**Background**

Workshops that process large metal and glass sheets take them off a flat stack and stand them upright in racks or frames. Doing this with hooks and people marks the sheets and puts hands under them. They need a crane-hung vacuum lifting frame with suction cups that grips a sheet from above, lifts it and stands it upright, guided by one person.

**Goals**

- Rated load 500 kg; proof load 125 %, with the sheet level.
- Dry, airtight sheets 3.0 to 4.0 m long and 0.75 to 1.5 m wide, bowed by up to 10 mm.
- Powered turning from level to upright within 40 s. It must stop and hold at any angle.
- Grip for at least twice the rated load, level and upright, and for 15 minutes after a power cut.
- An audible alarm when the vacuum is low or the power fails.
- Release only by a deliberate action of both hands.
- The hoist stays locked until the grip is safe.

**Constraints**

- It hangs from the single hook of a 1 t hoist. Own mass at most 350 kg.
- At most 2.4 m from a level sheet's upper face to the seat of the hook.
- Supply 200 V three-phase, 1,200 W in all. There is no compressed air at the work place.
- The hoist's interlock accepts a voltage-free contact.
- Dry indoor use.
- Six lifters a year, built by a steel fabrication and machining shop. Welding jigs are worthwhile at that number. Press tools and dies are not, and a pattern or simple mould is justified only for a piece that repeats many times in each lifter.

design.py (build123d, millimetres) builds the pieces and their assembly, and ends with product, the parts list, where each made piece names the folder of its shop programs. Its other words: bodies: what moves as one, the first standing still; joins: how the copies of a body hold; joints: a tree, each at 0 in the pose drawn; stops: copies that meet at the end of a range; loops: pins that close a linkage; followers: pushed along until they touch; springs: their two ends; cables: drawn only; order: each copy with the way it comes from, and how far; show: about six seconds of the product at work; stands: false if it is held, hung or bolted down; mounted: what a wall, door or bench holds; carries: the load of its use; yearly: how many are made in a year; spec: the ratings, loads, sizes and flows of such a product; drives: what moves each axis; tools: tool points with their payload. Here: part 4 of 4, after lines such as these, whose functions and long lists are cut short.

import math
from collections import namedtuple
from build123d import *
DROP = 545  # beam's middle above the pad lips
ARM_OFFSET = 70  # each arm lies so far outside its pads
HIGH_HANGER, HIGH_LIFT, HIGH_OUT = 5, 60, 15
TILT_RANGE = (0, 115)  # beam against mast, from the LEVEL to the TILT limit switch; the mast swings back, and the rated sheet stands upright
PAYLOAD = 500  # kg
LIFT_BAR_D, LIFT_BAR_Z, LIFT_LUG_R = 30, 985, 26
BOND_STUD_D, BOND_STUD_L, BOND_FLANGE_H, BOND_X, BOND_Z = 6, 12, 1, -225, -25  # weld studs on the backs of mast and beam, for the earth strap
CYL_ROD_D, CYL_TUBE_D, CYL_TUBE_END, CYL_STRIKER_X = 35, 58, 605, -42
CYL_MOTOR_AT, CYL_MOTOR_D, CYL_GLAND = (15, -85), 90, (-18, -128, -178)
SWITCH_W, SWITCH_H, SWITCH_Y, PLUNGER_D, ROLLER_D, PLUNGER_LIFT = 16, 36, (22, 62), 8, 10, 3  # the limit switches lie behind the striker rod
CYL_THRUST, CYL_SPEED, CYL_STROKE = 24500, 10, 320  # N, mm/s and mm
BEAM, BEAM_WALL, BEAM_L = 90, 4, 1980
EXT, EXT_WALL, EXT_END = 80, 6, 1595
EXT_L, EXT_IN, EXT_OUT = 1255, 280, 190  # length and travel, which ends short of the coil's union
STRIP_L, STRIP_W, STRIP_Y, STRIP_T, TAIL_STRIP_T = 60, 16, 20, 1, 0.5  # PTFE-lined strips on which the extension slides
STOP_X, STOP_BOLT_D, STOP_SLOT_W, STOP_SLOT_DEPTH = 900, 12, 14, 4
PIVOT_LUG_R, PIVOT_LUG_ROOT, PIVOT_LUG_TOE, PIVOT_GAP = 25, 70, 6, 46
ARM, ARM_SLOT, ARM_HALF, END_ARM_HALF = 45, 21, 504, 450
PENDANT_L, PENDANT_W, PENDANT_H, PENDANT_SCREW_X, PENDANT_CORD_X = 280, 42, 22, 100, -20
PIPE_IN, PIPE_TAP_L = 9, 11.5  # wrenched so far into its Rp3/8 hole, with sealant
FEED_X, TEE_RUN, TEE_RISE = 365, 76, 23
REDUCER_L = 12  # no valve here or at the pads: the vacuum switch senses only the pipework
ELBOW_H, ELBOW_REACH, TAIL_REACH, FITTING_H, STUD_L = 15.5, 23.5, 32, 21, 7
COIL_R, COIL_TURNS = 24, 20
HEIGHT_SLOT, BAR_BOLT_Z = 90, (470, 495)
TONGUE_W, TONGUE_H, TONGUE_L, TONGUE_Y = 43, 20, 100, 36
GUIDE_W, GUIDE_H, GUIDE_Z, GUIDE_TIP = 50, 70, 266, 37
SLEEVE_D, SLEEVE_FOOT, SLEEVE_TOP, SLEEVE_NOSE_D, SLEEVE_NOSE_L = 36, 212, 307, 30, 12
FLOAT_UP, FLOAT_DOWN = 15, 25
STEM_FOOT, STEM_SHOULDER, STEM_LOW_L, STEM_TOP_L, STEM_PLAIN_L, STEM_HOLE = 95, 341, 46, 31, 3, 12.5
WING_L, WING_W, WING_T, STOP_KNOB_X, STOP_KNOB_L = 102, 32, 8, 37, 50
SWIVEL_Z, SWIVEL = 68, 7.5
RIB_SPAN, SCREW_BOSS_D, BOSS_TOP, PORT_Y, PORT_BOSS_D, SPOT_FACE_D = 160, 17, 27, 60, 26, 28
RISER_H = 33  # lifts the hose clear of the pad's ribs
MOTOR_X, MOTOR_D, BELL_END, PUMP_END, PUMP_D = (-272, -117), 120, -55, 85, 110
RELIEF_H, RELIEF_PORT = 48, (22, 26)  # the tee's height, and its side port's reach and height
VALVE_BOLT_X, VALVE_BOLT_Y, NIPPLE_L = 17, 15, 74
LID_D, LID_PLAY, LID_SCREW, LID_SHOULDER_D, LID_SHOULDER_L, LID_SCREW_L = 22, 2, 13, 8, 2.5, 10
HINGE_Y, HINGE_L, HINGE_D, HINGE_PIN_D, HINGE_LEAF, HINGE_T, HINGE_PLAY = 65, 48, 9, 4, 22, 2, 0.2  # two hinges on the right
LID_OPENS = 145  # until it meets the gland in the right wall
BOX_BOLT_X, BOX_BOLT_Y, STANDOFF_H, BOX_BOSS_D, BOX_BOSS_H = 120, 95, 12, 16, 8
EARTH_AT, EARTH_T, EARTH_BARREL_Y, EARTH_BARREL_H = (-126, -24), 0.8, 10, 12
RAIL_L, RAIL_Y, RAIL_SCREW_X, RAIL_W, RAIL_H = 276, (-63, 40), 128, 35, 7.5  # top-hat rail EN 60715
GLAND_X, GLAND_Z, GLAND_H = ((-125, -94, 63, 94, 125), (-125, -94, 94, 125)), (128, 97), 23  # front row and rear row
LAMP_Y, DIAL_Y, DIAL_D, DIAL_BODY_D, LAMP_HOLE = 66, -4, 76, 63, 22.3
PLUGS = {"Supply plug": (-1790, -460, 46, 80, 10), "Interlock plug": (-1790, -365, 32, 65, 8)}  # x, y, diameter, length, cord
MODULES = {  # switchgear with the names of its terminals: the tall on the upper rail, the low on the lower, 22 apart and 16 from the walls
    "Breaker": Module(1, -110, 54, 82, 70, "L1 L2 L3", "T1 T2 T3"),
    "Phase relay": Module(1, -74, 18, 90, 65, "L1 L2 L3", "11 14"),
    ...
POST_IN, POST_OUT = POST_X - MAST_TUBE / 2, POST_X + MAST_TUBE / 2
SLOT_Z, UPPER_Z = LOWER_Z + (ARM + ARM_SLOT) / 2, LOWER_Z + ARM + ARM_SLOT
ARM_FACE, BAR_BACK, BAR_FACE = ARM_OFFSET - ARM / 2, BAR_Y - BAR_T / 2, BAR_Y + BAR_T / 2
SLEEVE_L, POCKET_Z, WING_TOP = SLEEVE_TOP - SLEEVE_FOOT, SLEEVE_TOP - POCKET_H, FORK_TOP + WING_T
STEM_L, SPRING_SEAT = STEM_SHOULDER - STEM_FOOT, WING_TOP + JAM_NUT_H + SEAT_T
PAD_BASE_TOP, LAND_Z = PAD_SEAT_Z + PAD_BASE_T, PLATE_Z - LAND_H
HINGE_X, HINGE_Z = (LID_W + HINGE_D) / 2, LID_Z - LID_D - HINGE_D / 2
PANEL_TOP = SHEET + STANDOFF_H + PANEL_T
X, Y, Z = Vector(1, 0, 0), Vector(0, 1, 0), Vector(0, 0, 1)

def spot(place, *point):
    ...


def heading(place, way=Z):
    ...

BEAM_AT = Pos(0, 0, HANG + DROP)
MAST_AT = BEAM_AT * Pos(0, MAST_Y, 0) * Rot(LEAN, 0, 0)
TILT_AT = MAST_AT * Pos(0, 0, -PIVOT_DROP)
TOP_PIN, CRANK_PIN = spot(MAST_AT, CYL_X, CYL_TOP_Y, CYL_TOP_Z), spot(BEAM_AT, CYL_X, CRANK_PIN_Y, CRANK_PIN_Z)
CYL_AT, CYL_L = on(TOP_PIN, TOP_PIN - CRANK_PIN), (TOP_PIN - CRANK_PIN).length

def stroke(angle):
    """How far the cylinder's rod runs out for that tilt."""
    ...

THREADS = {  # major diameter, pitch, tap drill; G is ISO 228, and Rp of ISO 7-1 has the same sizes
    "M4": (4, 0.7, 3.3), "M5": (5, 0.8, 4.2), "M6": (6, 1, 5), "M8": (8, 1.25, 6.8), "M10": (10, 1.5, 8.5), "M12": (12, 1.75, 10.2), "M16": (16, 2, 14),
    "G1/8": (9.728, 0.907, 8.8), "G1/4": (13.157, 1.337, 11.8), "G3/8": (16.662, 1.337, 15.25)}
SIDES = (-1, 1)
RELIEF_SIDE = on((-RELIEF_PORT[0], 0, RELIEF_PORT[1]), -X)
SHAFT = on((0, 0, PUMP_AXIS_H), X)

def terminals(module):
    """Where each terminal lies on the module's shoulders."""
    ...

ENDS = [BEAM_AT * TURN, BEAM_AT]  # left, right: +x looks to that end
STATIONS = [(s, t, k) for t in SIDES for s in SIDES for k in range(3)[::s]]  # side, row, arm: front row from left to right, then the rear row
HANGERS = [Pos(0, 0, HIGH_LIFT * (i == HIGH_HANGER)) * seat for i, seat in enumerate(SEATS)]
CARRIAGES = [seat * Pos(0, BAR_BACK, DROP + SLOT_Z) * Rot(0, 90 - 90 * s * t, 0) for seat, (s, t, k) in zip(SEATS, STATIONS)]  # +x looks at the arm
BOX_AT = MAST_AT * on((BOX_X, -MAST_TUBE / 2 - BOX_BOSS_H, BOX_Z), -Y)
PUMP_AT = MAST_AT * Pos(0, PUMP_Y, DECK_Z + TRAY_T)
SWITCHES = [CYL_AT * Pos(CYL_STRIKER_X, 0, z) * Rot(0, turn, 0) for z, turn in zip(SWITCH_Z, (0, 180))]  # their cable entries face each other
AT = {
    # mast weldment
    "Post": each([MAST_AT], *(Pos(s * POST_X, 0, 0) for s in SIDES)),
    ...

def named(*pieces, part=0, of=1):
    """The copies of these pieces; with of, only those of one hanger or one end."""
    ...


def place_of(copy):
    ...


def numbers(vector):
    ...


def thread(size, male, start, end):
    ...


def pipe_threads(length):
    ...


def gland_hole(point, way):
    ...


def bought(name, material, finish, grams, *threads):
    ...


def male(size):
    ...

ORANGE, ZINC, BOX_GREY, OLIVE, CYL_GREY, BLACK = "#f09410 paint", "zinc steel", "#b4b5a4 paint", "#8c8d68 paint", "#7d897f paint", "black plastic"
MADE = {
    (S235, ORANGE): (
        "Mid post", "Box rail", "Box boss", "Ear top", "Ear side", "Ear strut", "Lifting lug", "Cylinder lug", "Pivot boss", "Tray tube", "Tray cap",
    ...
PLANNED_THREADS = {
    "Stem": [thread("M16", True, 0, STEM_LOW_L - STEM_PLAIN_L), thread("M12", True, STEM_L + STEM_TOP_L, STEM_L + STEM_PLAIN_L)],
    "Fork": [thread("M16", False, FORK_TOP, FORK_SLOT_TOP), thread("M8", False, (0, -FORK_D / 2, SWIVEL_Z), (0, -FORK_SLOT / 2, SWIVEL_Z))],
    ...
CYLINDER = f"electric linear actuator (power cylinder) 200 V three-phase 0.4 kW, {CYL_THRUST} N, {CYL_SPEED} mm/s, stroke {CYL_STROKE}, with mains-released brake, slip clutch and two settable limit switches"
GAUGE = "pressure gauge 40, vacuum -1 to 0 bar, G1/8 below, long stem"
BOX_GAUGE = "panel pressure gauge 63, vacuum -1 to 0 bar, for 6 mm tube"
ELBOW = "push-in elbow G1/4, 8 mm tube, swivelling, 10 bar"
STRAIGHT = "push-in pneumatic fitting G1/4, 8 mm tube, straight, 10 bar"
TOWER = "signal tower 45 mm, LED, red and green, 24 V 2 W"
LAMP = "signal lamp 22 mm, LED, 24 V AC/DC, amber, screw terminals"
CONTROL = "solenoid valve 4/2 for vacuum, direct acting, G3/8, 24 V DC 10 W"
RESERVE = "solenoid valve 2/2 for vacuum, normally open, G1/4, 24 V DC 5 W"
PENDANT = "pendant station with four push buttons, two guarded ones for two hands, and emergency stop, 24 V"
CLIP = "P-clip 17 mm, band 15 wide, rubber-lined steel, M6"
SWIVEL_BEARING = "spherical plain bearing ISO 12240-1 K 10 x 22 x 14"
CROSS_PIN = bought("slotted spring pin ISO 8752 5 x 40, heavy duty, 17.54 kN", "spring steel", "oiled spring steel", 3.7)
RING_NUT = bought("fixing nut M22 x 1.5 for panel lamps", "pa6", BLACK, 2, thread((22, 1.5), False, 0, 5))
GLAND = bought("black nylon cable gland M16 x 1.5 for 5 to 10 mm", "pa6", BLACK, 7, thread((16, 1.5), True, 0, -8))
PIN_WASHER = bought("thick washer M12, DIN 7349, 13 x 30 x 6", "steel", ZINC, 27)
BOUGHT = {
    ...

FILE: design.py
    "Bar pin": CROSS_PIN, "Collar pin": CROSS_PIN, "Pivot washer": PIN_WASHER, "Cylinder washer": PIN_WASHER,
    "Relief tee": bought(
        "street tee G3/8, male below, female above and at the side", "brass", "brass", 170, male("G3/8"), thread("G3/8", False, RELIEF_H, RELIEF_H - 9),
        thread("G3/8", False, RELIEF_SIDE.position, spot(RELIEF_SIDE, 0, 0, -9))),
    **{f"{kind} relief {part}": bought(f"{kind.lower()} relief valve G3/8, set to {setting}", *rest) for kind, setting, finish in (("Vacuum", "88 kPa", "brass"), ("Pressure", "69 kPa", "nickel"))
       for part, *rest in (("valve", "brass", finish, 50, male("G3/8")), ("knob", "pa6", BLACK, 8))},
    "Check valve": bought("angle check valve G3/8 with tail for 10 mm push-lock hose", "brass", "brass", 110, male("G3/8")),
    "Exhaust tail": bought("barbed elbow G3/8 for 10 mm push-lock hose", "brass", "nickel", 60, male("G3/8")),
    "Feed tail": bought("short hose tail G3/8 for 10 mm push-lock hose", "brass", "nickel", 30, male("G3/8")),
    "Feed tee": bought("cutting-ring tee for 17.2 steel pipe, branch G3/8, galvanised", "steel", ZINC, 170, thread("G3/8", False, TEE_RISE, TEE_RISE - 10)),
    "Clip band": bought(CLIP, "steel", ZINC, 12), "Clip liner": {**bought(CLIP, "rubber EPDM", "black rubber", 2.5), "flexible": True},
    "Slide strip": bought("PTFE-lined steel bearing strip 60 x 16 x 1", "mild steel strip with sintered bronze and PTFE lining", "dark grey", 7),
    "Tail strip": bought("PTFE-lined steel bearing strip 60 x 16 x 0.5", "mild steel strip with sintered bronze and PTFE lining", "dark grey", 3.5),
    **{f"{where} gauge": bought(GAUGE, "brass", "chrome", 75, male("G1/8")) for where in ("Pump", "Branch", "End")},
    **{f"{where} gauge dial": bought(GAUGE, "aluminium", "white paint", 2) for where in ("Pump", "Branch", "End")},
    "Nipple": bought(f"barrel nipple R3/8 x {NIPPLE_L}, brass", "brass", "brass", 60, *pipe_threads(NIPPLE_L)),
    "Control valve": bought(CONTROL, "aluminium", "aluminium", 380, thread("G3/8", False, 48 * X, (48 - PIPE_TAP_L) * X), thread("G1/4", False, (-48, 0, 0), (-38, 0, 0))),
    "Control coil": bought(CONTROL, "pa6 over copper", BLACK, 260),
    "Muffler": bought("sintered bronze silencer G1/4", "bronze", "brass", 20, male("G1/4")),
    "Line filter": bought("vacuum filter G3/8, spin-on element 10 um, with tail for 10 mm push-lock hose", "aluminium", "aluminium", 260, male("G3/8")),
    "Sense fitting": bought("swivel elbow G1/4 for the 6 mm sensing tube", "brass", "#2a5caa plastic", 20, male("G1/4")), "End fitting": bought(STRAIGHT, "brass", "nickel", 22, male("G1/4")),
    "Reserve valve": bought(RESERVE, "brass", "brass", 100, male("G1/4")), "Reserve coil": bought(RESERVE, "pa6 over copper", BLACK, 80),
    **{name: bought(ELBOW, "brass", finish, 22, male("G1/4")) for name, finish in (("Tank elbow", "nickel"), ("Branch elbow", "brass"), ("Pad elbow", BLACK), ("Coil union", BLACK), ("Coil elbow", "nickel"))},
    "Lid screw": bought("cabinet screw M5 with shoulder 8 x 2.5 and hexagon socket, black head 20", "steel", "blackened steel", 14, thread("M5", True, -LID_SHOULDER_L, -LID_SCREW_L)),
    "Lid gasket": bought("self-adhesive EPDM foam strip 10 x 3, closed cells, cut to length", "foam", "black rubber", 5),
    "Box hinge": bought("weld-on cabinet hinge 48, frame leaf", "mild steel S235", BOX_GREY, 35), "Lid hinge": bought("weld-on cabinet hinge 48, door leaf", "mild steel S235", BOX_GREY, 22),
    "Hinge pin": bought("knurled hinge pin 4 x 48", "steel", ZINC, 5),
    "Bond stud": bought("weld stud M6 x 12, ISO 13918 PT, steel 4.8, copper plated", "mild steel S235", "copper plated steel", 2.3, thread("M6", True, 2, BOND_STUD_L)),
    "Bond lug": bought("crimp ring terminal 6 mm2, M6, bent up, for the earth strap", "tinned copper", "tin", 2.5),
    "Bond washer": bought("toothed lock washer M6, DIN 6797 A", "spring steel", ZINC, 0.4),
    "Standoff": bought("hexagon standoff M6 x 12, male to female", "steel", ZINC, 7, thread("M6", True, 0, -8), thread("M6", False, STANDOFF_H, 3)),
    "Earth lock washer": bought("toothed lock washer M4, DIN 6797 A", "spring steel", ZINC, 0.2),
    "Earth lug": bought("crimp ring terminal 6 mm2, M4, bent up, for the earth cores", "tinned copper", "tin", 2),
    "Cable tie": bought("nylon cable tie 4.8 x 250, 220 N, tail cut off", "pa6", BLACK, 1.5),
    "DIN rail": bought("top-hat rail EN 60715 35 x 7.5 x 276", "steel", ZINC, 90),
    **{name: bought(unit, "pa6", finish, grams) for name, unit, finish, grams in (
        ("Breaker", "earth-leakage circuit breaker 3-pole 10 A 30 mA 250 V, DIN rail", "white plastic", 330), ("Pump starter", "miniature contactor 6 A with holding and changeover contacts and overload relay 2.3 A, coil 24 V, DIN rail", "dark grey plastic", 420),
        ("Phase relay", "phase sequence and phase loss relay 200 V, DIN rail", "grey plastic", 80), ("Release relay", "relay with two contacts 8 A in its socket, coil 24 V, DIN rail", "blue plastic", 70),
        ("Reversing starter", "interlocked reversing pair of miniature contactors 6 A with overload relay 2.3 A, coils 24 V, DIN rail", "dark grey plastic", 620),
        ("Fuse holder", "fuse holder with 2 A fuse, DIN rail", "white plastic", 60), ("Earth block", "earth terminal block, six ways, DIN rail", "green plastic", 70),
        ("Terminal row", "terminal blocks 20 A, DIN rail", "grey plastic", 120), ("Power supply", "power supply 200 V to 24 V 2.5 A, DIN rail", "grey plastic", 300),
        ("Alarm battery", "buffer unit with NiMH battery 24 V 0.6 Ah, which feeds on without a time limit, DIN rail", "blue plastic", 380),
        ("Vacuum switch", "two-point vacuum switch, changeover and make contact at 80 kPa, make contact at 5 kPa, 24 V, tee for 6 mm tube, DIN rail", BLACK, 110))},
    "Gland": GLAND, "Motor gland": GLAND,
    "Gland nut": bought("nylon locknut M16 x 1.5 for a gland", "pa6", BLACK, 1.3, thread((16, 1.5), False, 0, 5)),
    "Tower base": bought(TOWER, "abs", "#d4d6d0 plastic", 90, thread((22, 1.5), True, 0, -14)), "Tower nut": RING_NUT,
    "Red lens": bought(TOWER, "pc", "#c8202c plastic", 35), "Green lens": bought(TOWER, "pc", "#1c9c64 plastic", 35), "Tower cap": bought(TOWER, "abs", "#d4d6d0 plastic", 8),
    "Buzzer": bought("panel buzzer 22 mm, 24 V 0.5 W, 85 dB", "pa6", BLACK, 25, thread((22, 1.5), True, 0, -20)), "Buzzer nut": RING_NUT,
    "Power lamp": bought(LAMP, "pa6", "chrome", 14, thread((22, 1.5), True, 0, -27), thread((18, 1), False, 5, -1)),
    "Lamp lens": bought(LAMP, "pc", "#ffb070 plastic", 4, thread((18, 1), True, 5, 0.5)), "Lamp nut": RING_NUT,
    "Box gauge": bought(BOX_GAUGE, "steel", "#3a3d42 paint", 160, thread((DIAL_BODY_D, 1.5), True, 0, -12)), "Box gauge dial": bought(BOX_GAUGE, "aluminium", "white paint", 5),
    "Gauge nut": bought("fixing ring M63 x 1.5 for a panel gauge", "pa6", BLACK, 10, thread((DIAL_BODY_D, 1.5), False, 0, 6)),
    "Cylinder case": bought(CYLINDER, "aluminium", CYL_GREY, 13100, gland_hole(CYL_GLAND, X)), "Cylinder brake": bought(CYLINDER, "steel", "aluminium", 1200), "Cylinder rod": bought(CYLINDER, "steel", "chrome", 3300),
    "Striker dog": bought(CYLINDER, "steel", "blackened steel", 60), "Limit switch": bought(CYLINDER, "zinc", CYL_GREY, 160), "Switch plunger": bought(CYLINDER, "steel", "steel", 10),
    "Pendant": bought(PENDANT, "abs", "white plastic", 350, *(thread("M4", False, (s * PENDANT_SCREW_X, 0, 0), (s * PENDANT_SCREW_X, 0, 10)) for s in SIDES)), "Stop button": bought(PENDANT, "pa6", "white plastic", 20),
    "Star knob": bought("star knob 40, M8x16 stud, DIN 6336", "pa6, glass-filled", BLACK, 28, thread("M8", True, 0, -16)),
    "Supply plug": bought("locking mains plug, three-phase and earth, 20 A 250 V", "rubber", "black rubber", 170),
    "Interlock plug": bought("locking plug for the hoist interlock, 4 poles, 24 V", "rubber", "black rubber", 70),
    "Beam wing screw": bought("wing screw M12 x 30, DIN 316, blackened steel", "steel", "blackened steel", 105, thread("M12", True, 0, -30)),
    "Clamp bolt": bought("hex flange bolt M10 x 30, class 8.8, zinc plated, DIN 6921, plain flange", "steel, class 8.8", ZINC, 33, thread("M10", True, 0, -30)),  # tightened to 20 N m
    "Ball knob": bought("ball knob 20 mm, M6, black", "phenolic plastic", "polished black plastic", 5.3, thread("M6", False, 0, 11)),
    "Port plug": bought("screw plug DIN910 G1/4, steel, hexagon head 17", "steel", ZINC, 18, male("G1/4")),
    "Pipe socket": bought("pipe socket Rp3/8, galvanised", "steel", ZINC, 35, thread("G3/8", False, 0, 26)),
    "End reducer": bought("reducing adapter G3/8 male to G1/4 female, bore 8", "brass", "brass", 30, male("G3/8"), thread("G1/4", False, REDUCER_L, REDUCER_L - 9)),
    "Stem knob": bought("knurled knob 30, M12 threaded bush", "pa6", BLACK, 15, thread("M12", False, 0, 15)),
    "Stop knob": bought("knurled knob screw M8 x 50, black head 26", "steel", "blackened steel", 26, thread("M8", True, 0, -STOP_KNOB_L)),
    "Swivel screw": bought("shoulder screw 10 x 25, M8, ISO 7379, 12.9, with locking patch", "alloy steel 12.9", "blackened steel", 30, thread("M8", True, 0, -13)),
    "Swivel ball": bought(SWIVEL_BEARING, "bearing steel", "steel", 16), "Swivel ring": bought(SWIVEL_BEARING, "bronze", "brass", 12),
    "Pad riser": bought("extension G1/4 male to female, 33 long, bore 8", "brass", "brass", 63, male("G1/4"), thread("G1/4", False, RISER_H, RISER_H - 9)),
    **{name: {"bought": size} for name, size in (
        ("Valve manifold screw", "ISO4762 M6x45"), ("End manifold screw", "ISO4762 M6x40"), ("Block screw", "ISO4762 M6x40"), ("Plate screw", "ISO4762 M6x10"), ("Earth screw", "ISO4762 M4x6"),
        ("Rail screw", "ISO4762 M4x6"), ("Pendant screw", "ISO4762 M4x10"), ("Clinch nut", "CLINCH M5"), ("Earth stud", "STUD M4x8"), ("Earth nut", "ISO4032 M4"),
        ("Jam nut", "ISO4035 M16"), ("Bond nut", "ISO4032 M6"), ("Clip screw", "ISO4762 M6x12"), ("Clip washer", "ISO7089 M6"), ("Pivot nut", "ISO7040 M12"),
        ("Cylinder nut", "ISO7040 M12"), ("Stem nut", "ISO7040 M12"), ("Ring screw", "ISO10642 M5x10"),
        ("Valve manifold washer", "ISO7089 M6"), ("Block washer", "ISO7089 M6"), ("End manifold washer", "ISO7089 M6"))},
    "Lock nut": {"bought": "ISO4032 M8", "finish": "blackened steel"},
}
PIECES = {
    **{name: {"folder": name.lower().replace(" ", "_"), "material": material, "finish": finish, **({"threads": PLANNED_THREADS[name]} if name in PLANNED_THREADS else {})}
       for (material, finish), names in MADE.items() for name in names},
    **BOUGHT}

# ---------------------------------------------------------------- bodies and joints
PADS, END_NAMES, LIMITS = range(len(STATIONS)), ("left", "right"), ("level", "tilt")
BONDING = ("Bond stud", "Bond lug", "Bond washer", "Bond nut")
LINKS = {
    "carriage": ("Carriage angle", "Tongue", "Carriage lip", "Clamp plate", "Clamp bolt"),
    "hanger": ("Hanger bar", "Height bolt", "Guide bolt", "Guide plate", "Guide tube", "Guide sleeve", "Guide bush", "Upper spring"),
    "stem": ("Stem", "Jam nut", "Stop tube", "Lower spring", "Spring cap", "Stem nut", "Stem knob", "Wing plate", "Stop knob", "Lock nut", "Fork", "Swivel screw", "Swivel ball"),
    "pad": ("Pad plate", "Pad lug", "Swivel ring", "Pad base", "Pad bolt", "Pad seal", "Clamp ring", "Ring screw", "Scuff pad", "Pad riser", "Pad elbow"),
}


def mine(i, *pieces):
    return named(*pieces, part=i, of=len(STATIONS))


def at_end(e, *pieces):
    return named(*pieces, part=e, of=2)


def strips(e):
    """The strips on this extension's tail, and those in the beam's mouth."""
    lower = at_end(e, "Slide strip")
    return lower[:2] + at_end(e, "Tail strip"), lower[2:]


def carrier(i):
    side, _, arm = STATIONS[i]
    return f"{END_NAMES[side > 0]} extension" if arm == 2 else "beam"


def arm_of(i):
    """The upper tube and the cap of the arm that this hanger rides on."""
    side, row, arm = STATIONS[i]
    if arm == 2:
        k = 2 * (side > 0) + (side * row > 0) + 1
        return f"Upper end tube-{k}", f"Arm cap-{8 + k}"
    k = 4 * (side > 0) + 2 * arm + (row > 0) + 1
    return f"Upper arm tube-{k}", f"Arm cap-{k}"


BODIES = {
    "mast": named("Post"),
    "sling": named("Sling leg", "Master link"),
    "pump rotor": named("Pump rotor", "Pump vane"),
    "lid": named("Box lid", "Lid gasket", "Lid hinge", "Power lamp", "Lamp lens", "Lamp nut", "Box gauge", "Box gauge dial", "Gauge nut") + ["Earth stud-2", "Earth lock washer-3", "Earth lug-3", "Earth nut-2"],
    "lid screw": named("Lid screw"),
    "cylinder": named("Cylinder case", "Cylinder brake", "Limit switch") + ["Motor gland-2"],
    **{f"{limit} plunger": [plunger] for limit, plunger in zip(LIMITS, named("Switch plunger"))},
    "rod": named("Cylinder rod", "Striker dog") + at_end(1, "Cylinder pin", "Cylinder washer", "Cylinder nut"),
    "beam": named(
        "Beam", "Crank plate", "Crank bush", "Pivot lug", "Pivot pin", "Pivot washer", "Pivot nut", "Lower arm tube", "Upper arm tube", "Clamp boss", "Handle socket", "Handle loop", "Handle rung", "Handle flat",
        "Pendant tray", "Pendant", "Stop button", "Pendant screw", "Star knob", "Stop bolt", "Beam wing screw", "Tommy screw", "Tommy bar", "Ball knob", "Pipe block", "Block washer", "Block screw",
        "Port plug", "Sense fitting", "Feed tee", "Feed tail", "Centre pipe", "Link pipe", "End pipe", "Pipe socket", "End reducer", "Coil union", "Front branch pipe", "Rear branch pipe",
        "Pipe stay", "Clip band", "Clip liner", "Clip washer", "Clip screw", "Branch manifold", "Branch elbow", "Branch gauge", "Branch gauge dial")
    + named("Arm cap")[:8] + named("Screw pad")[:2] + at_end(1, *BONDING) + strips(0)[1] + strips(1)[1],
    **{f"{end} extension": at_end(e, "Extension", "Extension cap", "Packing", "Lower end tube", "Upper end tube", "End manifold", "End manifold washer", "End manifold screw", "End fitting", "Coil elbow", "End gauge", "End gauge dial")
       + named("Arm cap")[8 + 2 * e:10 + 2 * e] + [f"Screw pad-{e + 3}"] + strips(e)[0] for e, end in enumerate(END_NAMES)},
    **{f"{link} {i + 1}": mine(i, *pieces) for i in PADS for link, pieces in LINKS.items()},
}


def joint(name, kind, fixed, moves, at, axis, travel=None, **more):
    return {"name": name, "type": kind, "on": fixed, "moves": moves, "at": numbers(at), "axis": numbers(axis), **({"range": travel} if travel else {}), **more}

JOINTS = [
    joint("tilt", "hinge", "mast", "beam", TILT_AT.position, X, TILT_RANGE),
    joint("cylinder swing", "hinge", "mast", "cylinder", TOP_PIN, X),
    joint("ram", "slide", "cylinder", "rod", spot(CYL_AT, 0, 0, -CYL_TUBE_END), heading(CYL_AT, -Z), [stroke(angle) for angle in TILT_RANGE]),
    *(joint(f"{limit} switch", "slide", "cylinder", f"{limit} plunger", spot(switch, 0, SWITCH_Y[0], 0), heading(switch, Y), [out - PLUNGER_LIFT, out]) for limit, switch, out in zip(LIMITS, SWITCHES, (0, PLUNGER_LIFT))),
    joint("lid screw", "screw", "mast", "lid screw", AT["Lid screw"][0].position, -X, [0, 13 * 360], pitch=THREADS["M5"][1], comes_out=True),
    joint("lid", "hinge", "mast", "lid", spot(BOX_AT, HINGE_X, 0, HINGE_Z), heading(BOX_AT, Y), [0, LID_OPENS], after={"lid screw": 13 * 360}, holds_by=named("Lid screw", "Box lid")),
    joint("sling", "hinge", "mast", "sling", spot(MAST_AT, 0, 0, LIFT_BAR_Z), X, slack=True, holds_by="load"),
    joint("pump", "hinge", "mast", "pump rotor", spot(PUMP_AT * SHAFT, 0, 0, BELL_END), X),
    *(joint(f"{end} telescope", "slide", "beam", f"{end} extension", spot(ENDS[e], STOP_X, 0, 0), heading(ENDS[e], X), [-EXT_IN, EXT_OUT], holds_by=at_end(e, "Tommy screw", "Extension")[1:]) for e, end in enumerate(END_NAMES)),
]
STOPS = [{"joint": f"{end} telescope", "at": limit, "between": at_end(e, "Stop bolt", "Extension")} for e, end in enumerate(END_NAMES) for limit in (-EXT_IN, EXT_OUT)]
SPRINGS = []
for i, (side, row, arm) in enumerate(STATIONS):
    n, hanger, lift = i + 1, HANGERS[i], HIGH_LIFT * (i == HIGH_HANGER)
    corner, (tube, cap) = abs(CARRIAGES[i].position.Y), arm_of(i)
    reach = [round((EXT if arm == 2 else BEAM) / 2 + TONGUE_Y + TONGUE_L / 2 - corner, 1), round((END_ARM_HALF if arm == 2 else ARM_HALF) + TONGUE_Y - TONGUE_L / 2 - corner, 1)]
    height = [DROP + SLOT_Z + s * (HEIGHT_SLOT + 1) / 2 - z - lift for s, z in zip(SIDES, BAR_BOLT_Z)]
    JOINTS += [
        joint(f"carriage {n}", "slide", carrier(i), f"carriage {n}", spot(CARRIAGES[i], ARM_OFFSET, -TONGUE_Y, 0), row * Y, reach, holds_by=[f"Clamp plate-{n}", tube]),
        joint(f"height {n}", "slide", f"carriage {n}", f"hanger {n}", spot(hanger, 0, BAR_BACK, BAR_BOLT_Z[0]), Z, height, holds_by=mine(i, "Hanger bar", "Carriage angle")),
        joint(f"float {n}", "slide", f"hanger {n}", f"stem {n}", spot(hanger, 0, 0, GUIDE_Z), Z, [-FLOAT_DOWN, FLOAT_UP], holds_by="load"),  # the stem can also turn, as far as its hose lets it
        joint(f"swivel {n}", "ball", f"stem {n}", f"pad {n}", spot(hanger, 0, 0, SWIVEL_Z), Z, {way: [-SWIVEL, SWIVEL] for way in ("tilt", "lean", "turn")}, holds_by="load")]
    STOPS += [
        {"joint": f"carriage {n}", "at": reach[0], "between": [f"Tongue-{n}", f"Extension-{(side > 0) + 1}" if arm == 2 else "Beam-1"]}, {"joint": f"carriage {n}", "at": reach[1], "between": [f"Tongue-{n}", cap]},
        *({"joint": f"height {n}", "at": limit, "between": [bolt, f"Carriage angle-{n}"]} for limit, bolt in zip(height, mine(i, "Height bolt"))),
        {"joint": f"float {n}", "at": -FLOAT_DOWN, "between": mine(i, "Spring cap", "Guide sleeve")}, {"joint": f"float {n}", "at": FLOAT_UP, "between": mine(i, "Stop tube", "Guide sleeve")}]
    SPRINGS += [
        {"copy": f"Lower spring-{n}", "from": [f"stem {n}", numbers(spot(hanger, 0, 0, SPRING_SEAT))], "to": [f"hanger {n}", numbers(spot(hanger, 0, 0, SLEEVE_FOOT))]},
        {"copy": f"Upper spring-{n}", "from": [f"hanger {n}", numbers(spot(hanger, 0, 0, POCKET_Z))], "to": [f"stem {n}", numbers(spot(hanger, 0, 0, STEM_SHOULDER))]}]


# ---------------------------------------------------------------- joins; the welds are MAG fillets
def joined(kind, first, second):
    """Each of the second copies to its share of the first."""
    first, second = (named(x) if isinstance(x, str) else x for x in (first, second))
    if len(first) > len(second):
        first, second = second, first
    return [[first[k * len(first) // len(second)], copy, kind] for k, copy in enumerate(second)]


WELDS = (
    ("Post", "Top rail"), ("Post", "Bottom rail"), ("Mid post", "Top rail"), ("Mid post", "Bottom rail"), (["Post-1"], "Box rail"), ("Mid post", "Box rail"), (2 * named("Box rail"), "Box boss"),
    ("Post", "Lifting lug"), ("Top rail", "Lifting lug"), ("Lifting lug", "Ear top"), ("Ear top", "Ear side"), ("Ear side", "Ear strut"),
    ("Post", "Ear strut"), ("Top rail", "Cylinder lug"), ("Post", "Pivot boss"), ("Bottom rail", "Tray tube"), ("Tray tube", "Tray cap"), ("Tray tube", "Pump tray"), ("Bottom rail", "Tank"),
    ("Tank", "Tank cap"), ("Tank", "Tank port cap"), ("Bottom rail", "Shelf bracket"), ("Shelf bracket", "Valve shelf"), (named("Bottom rail", "Beam"), "Bond stud"), ("Box", "Box hinge"), ("Box lid", "Lid hinge"),
    ("Beam", "Crank plate"), ("Beam", "Pivot lug"), ("Beam", "Lower arm tube"), ("Beam", "Upper arm tube"), ("Beam", "Clamp boss"), ("Beam", "Handle socket"), (2 * ["Beam-1"] + named("Extension"), "Screw pad"),
    (named("Lower arm tube", "Lower end tube"), "Arm cap"), (named("Upper arm tube", "Upper end tube"), "Arm cap"), (named("Upper arm tube")[:2] + named("Upper arm tube")[4:6], "Pipe stay"),
    ("Extension", "Extension cap"), ("Extension", "Packing"), ("Packing", "Lower end tube"), ("Extension", "Upper end tube"),
    ("Handle loop", "Handle rung"), ("Handle loop", "Handle flat"), ("Handle flat", "Pendant tray"),
    ("Carriage angle", "Tongue"), ("Carriage angle", "Carriage lip"), ("Guide plate", "Guide tube"), ("Guide tube", "Guide sleeve"), ("Pad base", "Pad lug"))
PRESSED = (("Pivot boss", "Pivot bush"), ("Crank plate", "Crank bush"), ("Guide sleeve", "Guide bush"), ("Box", "Clinch nut"),
           ("Lifting bar", "Bar pin"), ("Lifting lug", "Bar pin"), ("Lifting bar", "Collar pin"), ("Sling collar", "Collar pin"), ("Box hinge", "Hinge pin"), (named("Box", "Box lid"), "Earth stud"))
# The pivot lugs are welded on a 20 mm line bar before the arms go on, the cylinder lugs on their pin; the M6 screws are set with thread locker
JOINS = [
    *(pair for a, b in WELDS for pair in joined("weld", a, b)),
    *(pair for a, b in PRESSED for pair in joined("press", a, b)),  # wrapped bushes and spring pins are oversize until fitted, and clinch parts cut into the sheet; drawn to size
    *joined("glue", "Pad plate", "Scuff pad"), *joined("glue", "Pad lug", "Swivel ring"), *joined("glue", "Box lid", "Lid gasket"),
    *(pair for e in range(2) for tube, some in zip((f"Extension-{e + 1}", "Beam-1"), strips(e)) for pair in joined("glue", [tube], some)),
    *joined("crimp", "Feed tee", named("Centre pipe", "Link pipe")),  # each nut swages its cutting ring on to the pipe
    *joined("tie", ["Post-1"], "Cable tie"),  # a strap drawn tight in its ratchet
    *([f"DIN rail-{row + 1}", f"{name}-1", "snap"] for name, (row, *_) in MODULES.items())]


# ---------------------------------------------------------------- order of assembly
def put(copies, way=Z, travel=30, frame=None):
    """Steps for copies that come in along way, which is given in each copy's own frame or in frame; those that come the same way share a step."""
    steps = {}
    for copy in named(copies) if isinstance(copies, str) else copies:
        steps.setdefault(tuple(numbers(heading(frame or place_of(copy), way))), []).append(copy)
    return [{"put": names, "from": list(along), "travel": travel} for along, names in steps.items()]


def unit(pieces, way=Z, travel=30, part=0, of=1):
    """Steps for bought units, each of which has one copy of every piece."""
    return [step for copies in zip(*(named(piece, part=part, of=of) for piece in pieces)) for step in put(list(copies), way, travel, place_of(copies[0]))]


def led(copies, frame, *moves):
    """A step for each copy, which leaves its place by these moves in frame."""
    return [{"put": [copy], "path": [numbers(heading(frame, move)) for move in moves]} for copy in copies]


def group(name, *steps):
    return [{"group": name, "steps": [step for some in steps for step in some]}]


def fit(name, frame, way, travel):
    return put([f"@{name}"], way, travel, frame)


def hanger_steps(i):
    n, frame = i + 1, HANGERS[i]

    def add_on(piece, way=Z, travel=30):
        return put(mine(i, piece), way, travel)

    return [
        *group(f"pad lug {n}", add_on("Pad base"), add_on("Pad lug", Y), put(mine(i, "Swivel ring", "Swivel ball"), Y, 20, frame)),
        *group(
            f"pad {n}", add_on("Pad plate"), add_on("Pad seal", -Z), add_on("Clamp ring", -Z), add_on("Ring screw"), add_on("Scuff pad", -Z), add_on("Pad riser"),
            add_on("Pad elbow"), fit(f"pad lug {n}", frame, Z, 60), add_on("Pad bolt")),
        *group(
            f"stem {n}", add_on("Stem"), add_on("Jam nut", -Z, 45), add_on("Wing plate", -Z, 45), add_on("Fork", -Z), add_on("Stop tube", Z, 260), add_on("Lower spring", Z, 260),
            add_on("Lock nut"), add_on("Stop knob", Z, 60)),
        *group(
            f"hanger {n}", add_on("Guide tube"), add_on("Guide plate"), add_on("Guide sleeve", Z, 115), add_on("Guide bush", Z, 75), add_on("Hanger bar", -Y), add_on("Guide bolt"),
            fit(f"stem {n}", frame, -Z, 180), add_on("Upper spring", Z, 125), add_on("Spring cap", Z, 100), add_on("Stem nut", Z, 45), add_on("Stem knob"),
            fit(f"pad {n}", frame, -Z, 50), add_on("Swivel screw", Z, 50)),
        *group(f"carriage {n}", add_on("Carriage angle"), add_on("Tongue", X), put(mine(i, "Carriage lip"), Z, 30, frame)),
        *fit(f"carriage {n}", CARRIAGES[i], -X, 60), *add_on("Clamp plate"), *add_on("Clamp bolt", Z, 40), *fit(f"hanger {n}", frame, Y, 150), *led(mine(i, "Height bolt"), frame, -30 * Y, -200 * Z)]


def extension_steps(e):
    name, frame = f"{END_NAMES[e]} extension", ENDS[e]

    def add_on(piece, way=Z, travel=30):
        return put(at_end(e, piece), way, travel)

    return [
        *group(
            name, add_on("Extension"), add_on("Extension cap"), add_on("Packing", -Z), add_on("Lower end tube", -Z), add_on("Upper end tube", Y), put(named("Arm cap")[8 + 2 * e:10 + 2 * e]),
            put([f"Screw pad-{e + 3}"]), add_on("End manifold"), add_on("End manifold washer"), add_on("End manifold screw", Z, 50), add_on("End fitting"), add_on("Coil elbow"), unit(("End gauge", "End gauge dial"), part=e, of=2),
            put(strips(e)[0][:2], -Z), put(strips(e)[0][2:])),
        *fit(name, frame, X, 700), *put(strips(e)[1], X, STRIP_L + 10)]


def earthing(k):
    """Stud, washer, lug and nut of the box (1) or the lid (2)."""
    return [*put([f"Earth stud-{k}"], -Z, 10), *(step for copy in (f"Earth lock washer-{k + 1}", f"Earth lug-{k + 1}", f"Earth nut-{k}") for step in put([copy], Z, 10))]


ORDER = [
    *put("Bottom rail"), *put("Post", -Y, 50), *put("Pivot boss", Z, 50), *put("Mid post", -Y, 50), *put("Top rail"), *put("Box rail", -Y, 50), *put("Box boss"), *put("Cylinder lug", -X, 60),
    *put("Lifting lug"), *put("Ear top", X), *put("Ear strut", Y), *put("Ear side", Y), *put("Tray tube", -Y), *put("Tray cap"), *put("Pump tray"),
    *put("Shelf bracket", X), *group("tank", put("Tank"), put("Tank cap"), put("Tank port cap")), *fit("tank", MAST_AT, -Z, 40), *put("Valve shelf"), *put(["Bond stud-1"]),
    *put("Pivot bush"),
    *put(named("Pump base", "Pump motor", "Pump body", "Pump filter", "Pump bearing", "Pump rotor", "Pump vane"), Z, 60, PUMP_AT), *put("Pump bolt"),
    *put(["Motor gland-1"], Z, 12), *put("Relief tee"), *put("Check valve"), *put("Exhaust tail"), *unit(("Pump gauge", "Pump gauge dial")),
    *unit(("Vacuum relief valve", "Vacuum relief knob"), Z, 12), *unit(("Pressure relief valve", "Pressure relief knob"), Z, 12),
    *group(
        "valve set", put("Valve manifold"), unit(("Reserve valve", "Reserve coil")), put("Line filter"), put("Nipple"),
        unit(("Control valve", "Control coil"), -X), put("Muffler")),
    *fit("valve set", MAST_AT, Z, 100), *put("Valve manifold washer"), *put("Valve manifold screw", Z, 50), *put("Tank elbow"),
    *group("box", put("Box"), put("Box hinge", X), put("Clinch nut", Z, 10)), *fit("box", BOX_AT, Z, 40), *put("Standoff", Z, 200),
    *group("panel", put("Mounting plate"), put("DIN rail"), put("Rail screw"), put(["Earth lock washer-1"]), put(["Earth lug-1"]), put("Earth screw"), *(put(name) for name in MODULES)),
    *fit("panel", BOX_AT, Z, 200), *put("Plate screw", Z, 200), *earthing(1),
    *put("Gland", Z, 12), *led(named("Gland nut")[:-1], BOX_AT, 9 * Y, 120 * Z), *led(named("Gland nut")[-1:], BOX_AT, -20 * X, 120 * Z),
    *unit(("Tower base", "Red lens", "Green lens", "Tower cap"), Z, 16), *led(named("Tower nut"), BOX_AT, -14 * Y, 120 * Z),
    *put("Buzzer", Z, 40), *led(named("Buzzer nut"), BOX_AT, 35 * Y, 120 * Z),
    *group("lid", put("Box lid"), put("Lid hinge", X), put("Lid gasket"), earthing(2), unit(("Power lamp", "Lamp lens"), Z, 50), unit(("Box gauge", "Box gauge dial"), Z, 50), put(named("Lamp nut", "Gauge nut"), Z, 50)),
    *fit("lid", BOX_AT, Z, 60), *put("Hinge pin", Z, HINGE_L + 5), *put("Lid screw"),
    *group(
        "beam", put("Beam"), put("Crank plate", Z, 820), put("Pivot lug", X, PIVOT_LUG_ROOT + 10), put("Handle socket"), put("Clamp boss"), put(named("Screw pad")[:2]), put("Lower arm tube", -Z), put("Upper arm tube", Y), put(named("Arm cap")[:8]),
        put("Pipe stay", Y), put(["Bond stud-2"]), put("Crank bush")),
    *fit("beam", MAST_AT, -Z, 230), *put("Pivot pin", Z, 105), *put("Pivot washer"), *put("Pivot nut"), *(step for piece in BONDING[1:] for step in put(piece, Z, 15)),
    *put(named("Cylinder case", "Cylinder brake", "Cylinder rod", "Striker dog", "Limit switch", "Switch plunger"), -Y, 200, BEAM_AT), *put(["Motor gland-2"], Z, 12),
    *put("Cylinder pin", Z, 75), *put("Cylinder washer", Z, 25), *put("Cylinder nut", Z, 19),
    *group(
        "pipework", put("Centre pipe"), put(["Pipe block-1"], -X), put("Feed tee", X), put("Link pipe", -Z), put(["Pipe block-2"], X), put("End pipe"), put("Pipe socket"), put("End reducer"), put("Coil union"),
        put("Port plug"), put("Sense fitting"), put("Feed tail"), put("Front branch pipe"), put("Rear branch pipe"),
        *(put([band, liner], t * Y, 60, BEAM_AT) for band, liner, t in zip(named("Clip band"), named("Clip liner"), 2 * SIDES)), put("Branch manifold", Y), put("Branch elbow"), unit(("Branch gauge", "Branch gauge dial"))),
    *led(["@pipework"], BEAM_AT, 4 * Z, -130 * Y, 250 * Z), *put("Block washer"), *put("Block screw", Z, 50), *put("Clip washer"), *put("Clip screw"),
    *(step for e in range(2) for step in extension_steps(e)),
    *put("Stop bolt"), *put("Beam wing screw", Z, 40),
    *put("Tommy screw", Z, 40), *put("Tommy bar", Z, 40), *put("Ball knob", Z, 15),
    *(step for i in PADS for step in hanger_steps(i)),
    *group("handle", put("Handle loop"), put("Handle rung", Y, 130), put("Handle flat"), put("Pendant tray"), unit(("Pendant", "Stop button"), Z, 60), put("Pendant screw")),
    *fit("handle", BEAM_AT, -Y, 100), *put("Star knob"),
    *put(named(*PLUGS), Z, 60, BEAM_AT), {"put": named("Cable tie"), "in_place": "tied"},
    # the sling's eyes and the collars are held in line between the lugs, and the bar goes through them all
    *put(named("Sling leg", "Master link"), Z, 60, BEAM_AT), *put("Sling collar", X, 60), *put("Lifting bar", Z, 2 * POST_OUT + 20), *put("Bar pin", Z, 50), *put("Collar pin", Z, 50),
]


# ---------------------------------------------------------------- hoses and cables
def mouth(body, copy, point, way, straight=12):
    """The end of a hose or cable in a copy, and the way by which it leaves; it runs straight for a while."""
    place = place_of(copy)
    start, out = spot(place, *point), heading(place, way)
    return [(body, start, out), (body, start + straight * out, out)]


def via(body, frame, *points):
    return [(body, spot(frame, *point), None) for point in points]


def back(stops):
    return [(body, point, way and -way) for body, point, way in reversed(stops)]


def cable(d, finish, *stretches):
    """From the first mouth to the last, evenly through the points between."""
    *out, home = stretches
    stops = [stop for stretch in out for stop in stretch] + back(home)
    points = [point for _, point, _ in stops]
    through = [[body, numbers(point), numbers(way or ((point - points[k - 1]).normalized() + (points[k + 1] - point).normalized()).normalized())] for k, (body, point, way) in enumerate(stops)]
    return {"d": d, "finish": finish, "through": through}


def elbow_mouth(body, copy):
    return mouth(body, copy, (10, 0, ELBOW_H), X, ELBOW_REACH - 6)


def pad_hose(i):
    side, row, arm = STATIONS[i]
    source = min(named("End fitting" if arm == 2 else "Branch elbow"), key=lambda copy: (place_of(copy).position - HANGERS[i].position).length)
    first, *rest = ((row * x, y, z) for x, y, z in PAD_HOSES[i])
    start = mouth(carrier(i), source, (0, 0, 4), Z, FITTING_H) if arm == 2 else elbow_mouth(carrier(i), source)
    return cable(8, RUBBER, start, via(carrier(i), HANGERS[i], first), via(f"hanger {i + 1}", HANGERS[i], *rest), elbow_mouth(f"pad {i + 1}", f"Pad elbow-{i + 1}"))


def coil_hose(e):
    """Sags in front of the extension, from the pipe's union to the end manifold."""
    s, body, steps = SIDES[e], f"{END_NAMES[e]} extension", 4 * COIL_TURNS - 2
    axis, turns = Spline(*((s * x, COIL_Y, z) for x, z in COIL_SAG)), []
    for k in range(1, steps + 1):
        along = axis % (k / steps)
        out = Y.rotate(Axis((0, 0, 0), along), -90 * s * (k + 1))
        turns += [("beam" if 2 * k < steps else body, spot(BEAM_AT, *(axis @ (k / steps) + COIL_R * out)), (out.cross(along) * s + along * 0.15).normalized())]
    return cable(
        8, RUBBER, elbow_mouth("beam", f"Coil union-{e + 1}"), via("beam", BEAM_AT, (s * 1122, -80, 108)), turns,
        via(body, BEAM_AT, (s * 1356, -44, 128), (s * 1369, -16, 128)), elbow_mouth(body, f"Coil elbow-{e + 1}"))


def gland(k, straight=3):
    return mouth("mast", f"Gland-{k}", (0, 0, -9), Z, GLAND_H + 9 + straight)


def on_mast(*points):
    return via("mast", MAST_AT, *points)


def on_beam(*points):
    return via("beam", BEAM_AT, *points)


def on_floor(d, *points):
    return via("mast", Pos(0, 0, d / 2), *((x, y, 0) for x, y in points))


def down_left_post(k, x, y):
    """From gland k across to the left post, and down its front."""
    start = MAST_AT.inverse() * place_of(f"Gland-{k}")
    return gland(k) + on_mast((start.position.X - 22, start.position.Y + 22, 556), (x + 12, y - 26, 545), (x, y, 490), (x, y, 400), (x, y, 270))


def down_mid_post(k, x, y):
    start = MAST_AT.inverse() * place_of(f"Gland-{k}")
    return gland(k) + on_mast((start.position.X + 20, start.position.Y + 16, 565), (x - 12, y - 22, 556), (x, y, 505), (x, y, 390))


def lead(name):
    """A wire's end in the box: a module's terminal, an earth lug, or the inner end of a gland, lamp, buzzer or gauge."""
    module, _, label = name.partition(": ")
    if label:
        point = terminals(MODULES[module])[label] - 7 * Z
        return mouth("mast", f"{module}-1", tuple(point), Z, WIRE_Z - 14 - point.Z)
    piece = name.rpartition("-")[0]
    body = "lid" if name in BODIES["lid"] else "mast"
    if piece == "Earth lug":
        end = mouth(body, name, (0, EARTH_BARREL_Y, 3), Z, 80 if name == "Earth lug-1" else EARTH_BARREL_H)
    else:
        end = mouth(body, name, LEADS[piece], -Z, {"Tower base": 20, "Box gauge": 10}.get(piece, 5))
    if body == "lid":  # it runs down along the hinges in a loop, which twists as the lid opens
        return end + via("lid", BOX_AT, (112, 52, 148)) + via("mast", BOX_AT, (130, 10, 160), (126, -45, 150), (100, -70, 128))
    return end


def switch_port(label):
    return mouth("mast", "Vacuum switch-1", tuple(terminals(MODULES["Vacuum switch"])[label] - 7 * Z), Z)


def motor_end(body, k, straight=3):
    return mouth(body, f"Motor gland-{k}", (0, 0, -12), Z, GLAND_H + 12 + straight)


def switch_end(k):
    return mouth("cylinder", f"Limit switch-{k}", (0, SWITCH_Y[1] - 10, 8 - SWITCH_H / 2), -Z, 16)


def wire(colour, first, second, d=2.5):
    """A core in the box: it arches over the switchgear."""
    start, end = lead(first), lead(second)
    middle = BOX_AT.inverse() * Pos((start[-1][1] + end[-1][1]) / 2)
    return cable(d, f"{colour} plastic", start, via("mast", BOX_AT, (middle.position.X, middle.position.Y, PANEL_TOP + RAIL_H + WIRE_Z - 2)), end)


RUBBER, CLEAR_HOSE, BARB, WIRE_Z = "black rubber", "#e6e2d2 plastic", 13, 100
LEADS = {"Gland": (0, 0, -9), "Tower base": (0, 0, 0), "Power lamp": (0, 0, -42), "Buzzer": (0, 0, -32), "Box gauge": (0, 0, -34)}
COIL_Y, COIL_SAG = -70, ((1165, 118), (1215, 30), (1290, -32), (1345, 25), (1372, 112))
PAD_HOSES = (  # along x, away from the beam and up, from each lip's middle; each has the slack for its pad fully out and down
    ((62, -200, 580), (50, -55, 505), (10, 60, 400), (-25, 125, 270), (-12, 138, 135)),
    ((-22, 45, 600), (-35, 180, 470), (-20, 200, 305), (-5, 155, 140)),
    ((-72, 55, 605), (-96, 140, 530), (-126, 150, 317), (-102, 80, 131)),
    ((70, 45, 603), (49, 95, 517), (-42, 105, 416), (-130, 85, 275), (-108, 64, 125)),
    ((20, 40, 605), (-6, 140, 541), (-50, 185, 355), (-15, 155, 140)),
    ((-90, -215, 535), (-80, -40, 430), (-45, 100, 294), (-14, 138, 135)),
    ((140, -230, 545), (215, -60, 335), (200, 30, 171), (120, 58, 88)),
    ((-12, 45, 600), (-8, 185, 425), (0, 165, 145)),
    ((-68, 60, 605), (-58, 195, 465), (-10, 175, 145)),
    ((68, 60, 605), (58, 195, 465), (10, 175, 145)),
    ((12, 45, 600), (8, 185, 425), (0, 165, 145)),
    ((-140, -250, 578), (-175, -75, 452), (-140, 25, 300), (-100, 58, 125)))
PHASES = ("red", "white", "black")
CABLES = [
    # vacuum: pads, coils, feed, suction, exhaust, reserve tank, and the sensing tube, which takes the pads' side of filter and feed hose to switch and gauge
    *map(pad_hose, PADS), *map(coil_hose, range(2)),
    cable(
        15, CLEAR_HOSE, mouth("mast", "Line filter-1", (0, 0, 80 - BARB), Z, BARB + 10), on_mast((205, 22, 205), (262, -42, 168)),
        on_beam((357, 0, 142), (412, -30, 108), (428, -95, 76), (440, -175, 54), (490, -270, 54), (570, -305, 70), (612, -240, 92), (590, -160, 102), (530, -95, 104), (455, -67, 148), (392, -67, 150)),
        mouth("beam", "Feed tail-1", (0, 0, FITTING_H - BARB), Z, BARB + 10)),
    cable(15, CLEAR_HOSE, mouth("mast", "Check valve-1", (32 - BARB, 0, 30), X, 2 * BARB), on_mast((-125, -72, 395), (-168, 8, 385), (-153, 57, 322)), mouth("mast", "Control valve-1", (10, 0, 40 - BARB), Z, 2 * BARB)),
    cable(15, CLEAR_HOSE, mouth("mast", "Exhaust tail-1", (TAIL_REACH - BARB, 0, ELBOW_H), X, 2 * BARB), on_mast((-28, -30, 372), (-88, 45, 355)), mouth("mast", "Control valve-1", (33, 0, 40 - BARB), Z, 2 * BARB)),
    cable(8, RUBBER, mouth("mast", "Reserve valve-1", (13, 0, 16), X, 16), on_mast((62, 52, 264), (100, 34, 246), (112, 33, 180), (113, 30, 100)), elbow_mouth("mast", "Tank elbow-1")),
    cable(
        6, CLEAR_HOSE, down_mid_post(3, 110, -28), on_mast((120, -28, 290), (165, -22, 222), (215, -30, 196), (262, -48, 182)),
        on_beam((357, -6, 156), (418, -34, 122), (436, -97, 88), (450, -173, 66), (496, -259, 66), (562, -290, 82), (594, -240, 104), (565, -175, 118), (532, -122, 124), (552, -76, 120)),
        elbow_mouth("beam", "Sense fitting-1")),  # it shares the feed hose's loop, which the tilt draws out
    cable(6, RUBBER, lead("Gland-3"), switch_port("PORT")), cable(6, RUBBER, switch_port("TEE"), lead("Box gauge-1")),
    # supply and hoist interlock: they hang over the left tommy screw and the front manifold, and trail on the floor
    cable(
        10, RUBBER, down_left_post(1, -297, -37), on_beam((-312, 26, 172), (-360, 26, 112), (-440, 15, 108), (-545, -42, 140), (-602, -85, 142), (-632, -185, 118), (-650, -300, 102), (-655, -392, 91), (-650, -430, 10), (-652, -470, -150)),
        via("mast", BEAM_AT, (-675, -565, -475), (-700, -580, -655), (-780, -500, -808)), on_floor(10, (-985, -525), (-1185, -585), (-1435, -500), (-1660, -465)), mouth("mast", "Supply plug-1", (0, 0, 12), -Z, 20)),
    cable(
        8, RUBBER, down_left_post(6, -297, -27), on_beam((-318, 40, 165), (-362, 38, 104), (-440, 24, 98), (-505, -30, 108), (-540, -130, 98), (-560, -290, 95), (-568, -390, 90), (-583, -428, 10), (-645, -520, -145)),
        via("mast", BEAM_AT, (-730, -585, -355), (-850, -625, -475), (-1050, -660, -650)), on_floor(8, (-1215, -655), (-1345, -720), (-1430, -595), (-1410, -410), (-1510, -317), (-1670, -350)),
        mouth("mast", "Interlock plug-1", (0, 0, 12), -Z, 20)),
    # motors, limit switches, solenoids, and the pendant, whose cord crosses to the beam on the tilt axis
    cable(9, RUBBER, down_left_post(2, -285, -37), on_mast((-288, -120, 205), (-275, -240, 182), (-195, -274, 182), (-124, -256, 205)), motor_end("mast", 1)),
    cable(8, RUBBER, gland(10, straight=0), motor_end("cylinder", 2, straight=0)),
    cable(6, RUBBER, gland(5), on_mast((72, -125, 545), (118, -62, 515), (152, -26, 540)), switch_end(1)),
    cable(6, RUBBER, down_mid_post(9, 128, -29), on_mast((146, -32, 362), (163, -28, 395), (164, -6, 432), (166, 18, 395)), switch_end(2)),
    cable(6, RUBBER, down_mid_post(4, 119, -33), on_mast((85, -34, 305), (-100, -30, 300), (-172, -12, 280)), mouth("mast", "Control coil-1", (0, 21, 58), Y, 14)),
    cable(6, RUBBER, down_mid_post(8, 119, -26), on_mast((85, -26, 318), (25, -12, 295)), mouth("mast", "Reserve coil-1", (0, 15, 44), Y, 14)),
    cable(
        7, RUBBER, down_left_post(7, -286, -26), on_mast((-286, -28, 160), (-278, -28, 95), (-222, -14, 55), (-203, 2, -35)),
        on_beam((-207, 48, -82), (-235, -25, -62), (-268, -110, -52), (-282, -300, -36), (-282, -440, -32), (-235, -497, -32), (-120, -500, -46), (-50, -500, -54)),
        mouth("beam", "Pendant-1", (PENDANT_CORD_X, 0, 5), -Z, 14)),
    # the earth strap, 6 mm2, bridges the pivot's dry bushes
    cable(4, "green plastic", mouth("mast", "Bond lug-1", (0, EARTH_BARREL_Y, 3), Z), on_mast((-224, 72, 105), (-222, 88, 20), (-220, 84, -62), (-220, 54, -84), (-222, 28, -48)), mouth("beam", "Bond lug-2", (0, EARTH_BARREL_Y, 3), Z)),
    # 200 V and earth in the box
    *(wire(colour, *ends) for k, colour in enumerate(PHASES, 1) for ends in (
        ("Gland-1", f"Breaker: L{k}"), (f"Breaker: T{k}", f"Pump starter: L{k}"), (f"Pump starter: L{k}", f"Reversing starter: L{k}"), (f"Pump starter: L{k}", f"Phase relay: L{k}"),
        (f"Pump starter: T{k}", "Gland-2"), (f"Reversing starter: T{k}", "Gland-10"))),
    *(wire(colour, f"Breaker: T{k}", f"Power supply: L{k}") for k, colour in enumerate(PHASES[:2], 1)),
    *(wire("green", f"Earth block: {k}", end) for k, end in enumerate(("Gland-10", "Earth lug-2", "Earth lug-3", "Gland-1", "Gland-2", "Earth lug-1"), 1)),
    wire("green", "Earth lug-1", "Power supply: PE"),
    # 24 V in the box
    *(wire("blue", *ends, 2) for ends in (
        ("Power supply: +", "Fuse holder: IN"), ("Fuse holder: OUT", "Terminal row: +1"), ("Power supply: -", "Terminal row: -1"),
        # the pendant, which is fed only while the phases stand in order
        ("Terminal row: +1", "Phase relay: 11"), ("Phase relay: 14", "Terminal row: FEED"),
        *(("Gland-7", f"Terminal row: {core}'") for core in ("FEED", "RUN", "ON", "HOLD", "RELEASE", "TILT", "LEVEL")),
        # pump starter with its holding contact
        ("Terminal row: ON", "Pump starter: A1"), ("Pump starter: A2", "Terminal row: -1"), ("Terminal row: RUN", "Pump starter: 13"), ("Pump starter: 14", "Terminal row: ON"),
        # release relay with its holding contact, control valve, reserve valve
        ("Terminal row: RELEASE", "Release relay: A1"), ("Release relay: A2", "Terminal row: -1"), ("Terminal row: HOLD", "Release relay: 11"), ("Release relay: 14", "Terminal row: RELEASE"),
        ("Terminal row: RELEASE'", "Gland-4"), ("Gland-4", "Terminal row: -2'"), ("Terminal row: RELEASE'", "Gland-8"), ("Gland-8", "Terminal row: -1'"),
        # each tilt button through its limit switch to its coil
        ("Terminal row: TILT", "Gland-9"), ("Gland-9", "Reversing starter: TILT"), ("Terminal row: LEVEL", "Gland-5"), ("Gland-5", "Reversing starter: LEVEL"), ("Reversing starter: A2", "Terminal row: -2"),
        # lamp, battery, tower, buzzer, and the contact for the hoist
        ("Terminal row: +2", "Power lamp-1"), ("Power lamp-1", "Terminal row: -3"), ("Terminal row: +2", "Alarm battery: +"), ("Alarm battery: -", "Terminal row: -2"),
        ("Alarm battery: OUT", "Vacuum switch: COM"), ("Vacuum switch: GOOD", "Pump starter: 31"), ("Pump starter: 34", "Tower base-1"), ("Pump starter: 32", "Vacuum switch: LOW"),
        ("Vacuum switch: BUZZ", "Tower base-1"), ("Tower base-1", "Terminal row: -3"), ("Vacuum switch: LOW", "Vacuum switch: LOAD"), ("Vacuum switch: BUZZ", "Buzzer-1"), ("Buzzer-1", "Terminal row: -3'"),
        ("Vacuum switch: H1", "Gland-6"), ("Vacuum switch: H2", "Gland-6"), ("Vacuum switch: H1", "Release relay: 21"), ("Vacuum switch: H2", "Release relay: 24"))),
]


def setting(span, inward, sprung):
    return {**{f"{end} telescope": span for end in END_NAMES}, **{f"carriage {i + 1}": inward for i in PADS}, **{f"float {i + 1}": sprung for i in PADS}}


SHOW = [
    {"move": {**setting(-60, -120, 0), f"height {HIGH_HANGER + 1}": -HIGH_LIFT}, "seconds": 1.5},
    {"move": {**setting(60, -120, 10), "pump": 1440}, "seconds": 1.5},
    {"light": True, "move": {**setting(60, -120, -20), "pump": 2880}, "seconds": 1},
    {"move": {"ram": stroke(90), "pump": 5760}, "seconds": 3},
    {"move": {"ram": 0, "pump": 8640}, "seconds": 3},
    {"move": {**setting(0, 0, 0), f"height {HIGH_HANGER + 1}": 0}, "seconds": 1.5}]

product = {
    "name": "Tilting vacuum lifter with twelve pads",
    "yearly": 6,
    "pieces": PIECES,
    "bodies": BODIES,
    "joins": JOINS,
    "joints": JOINTS,
    "stops": STOPS,
    "loops": [{"between": ["rod", "beam"], "at": numbers(CRANK_PIN), "axis": numbers(X)}],
    "followers": [{"joint": f"{limit} switch", "between": [plunger, "Striker dog-1"], "toward": -1} for limit, plunger in zip(LIMITS, named("Switch plunger"))],
    "springs": SPRINGS,
    "drives": [  # the rated load takes 21 kN of the ram at full tilt, and pulls on it with 9 kN when level
        {"joint": "ram", "by": named("Cylinder case", "Cylinder rod"), "rated": CYL_THRUST, "peak": 1.5 * CYL_THRUST, "speed": CYL_SPEED, "brake": True},
        {"joint": "pump", "by": named("Pump motor", "Pump rotor"), "rated": 2.2, "peak": 5, "speed": 1730 * 6}],
    "tools": [{"on": f"Pad seal-{i + 1}", "at": numbers(HANGERS[i].position), "payload_kg": round(PAYLOAD / len(STATIONS), 1)} for i in PADS],
    # 200 V three-phase, 5 A: supply plug, which is the isolator, gland 1, earth-leakage breaker 10 A, phase relay.
    #   pump motor 0.4 kW, 2.3 A: pump starter with overload relay, gland 2.
    #   cylinder motor 0.4 kW, 2.3 A: reversing starter with overload relay, gland 10; its brake lets go only while the motor is fed.
    #   earth block: both motors, box, lid, power supply and mounting plate, through the standoffs the mast, and through the strap the beam.
    # 24 V, 1.1 A of 2.5: power supply, 2 A fuse, terminal row.
    #   pendant, gland 7: the phase relay gives FEED, the stop button passes it on as RUN, and RUN feeds the other buttons.
    #   start gives ON, which the pump starter holds.
    #   grip is a break contact from RUN to HOLD; the two release buttons, in series from HOLD, give RELEASE, which the release relay holds until grip is pressed.
    #   RELEASE: control valve 0.4 A, gland 4, blows the pump's exhaust into the pads, and reserve valve 0.2 A, gland 8, shuts the tank off and keeps its vacuum.
    #   at all other times the tank is open to the pads: the leak test allows a fall of 3.4 kPa in 2 minutes, so 80 kPa take over 20 minutes to fall to 45, which holds twice the rated load upright.
    #   TILT and LEVEL act while pressed, each through its limit switch, glands 9 and 5.
    #   stop or a power cut: both motors and the release relay drop out, the brake sets, and both valves rest on suction, so the load stays held.
    #   battery: green only with 80 kPa and the pump starter in, else red and buzzer while the pads have over 5 kPa; empty pads leave both off, which spares the battery.
    #   the hoist may lift with 80 kPa or when released: two free contacts in parallel, gland 6.
    "cables": CABLES,
    "order": ORDER,
    "show": SHOW,
    "stands": False,
    "mounted": named("Lifting bar"),
    "carries": [{"on": [pad], "newtons": round(9.81 * PAYLOAD / len(STATIONS))} for pad in named("Pad plate")],  # the springs even the shares
    "spec": {
        "grams": 285000,
        "volts": 200, "watts": 1200,
        "flows": [  # from under a pad to its hose, and through the pipework to the feed hose
            {"of": "air", "in": numbers(spot(HANGERS[0], 0, PORT_Y, LAND_Z + 2)), "out": numbers(spot(place_of("Pad elbow-1"), ELBOW_REACH - 2, 0, ELBOW_H)), "bore": 4},
            {"of": "air", "in": numbers(spot(place_of("Branch elbow-1"), ELBOW_REACH - 2, 0, ELBOW_H)), "out": numbers(spot(place_of("Feed tail-1"), 0, 0, FITTING_H - 2)), "bore": 4}],
        "work": [{"drive": "ram", "by": "motor", "out": "tilt", "travel": TILT_RANGE[1] - TILT_RANGE[0], "newtons": 2480000, "rated": CYL_THRUST}]},
}
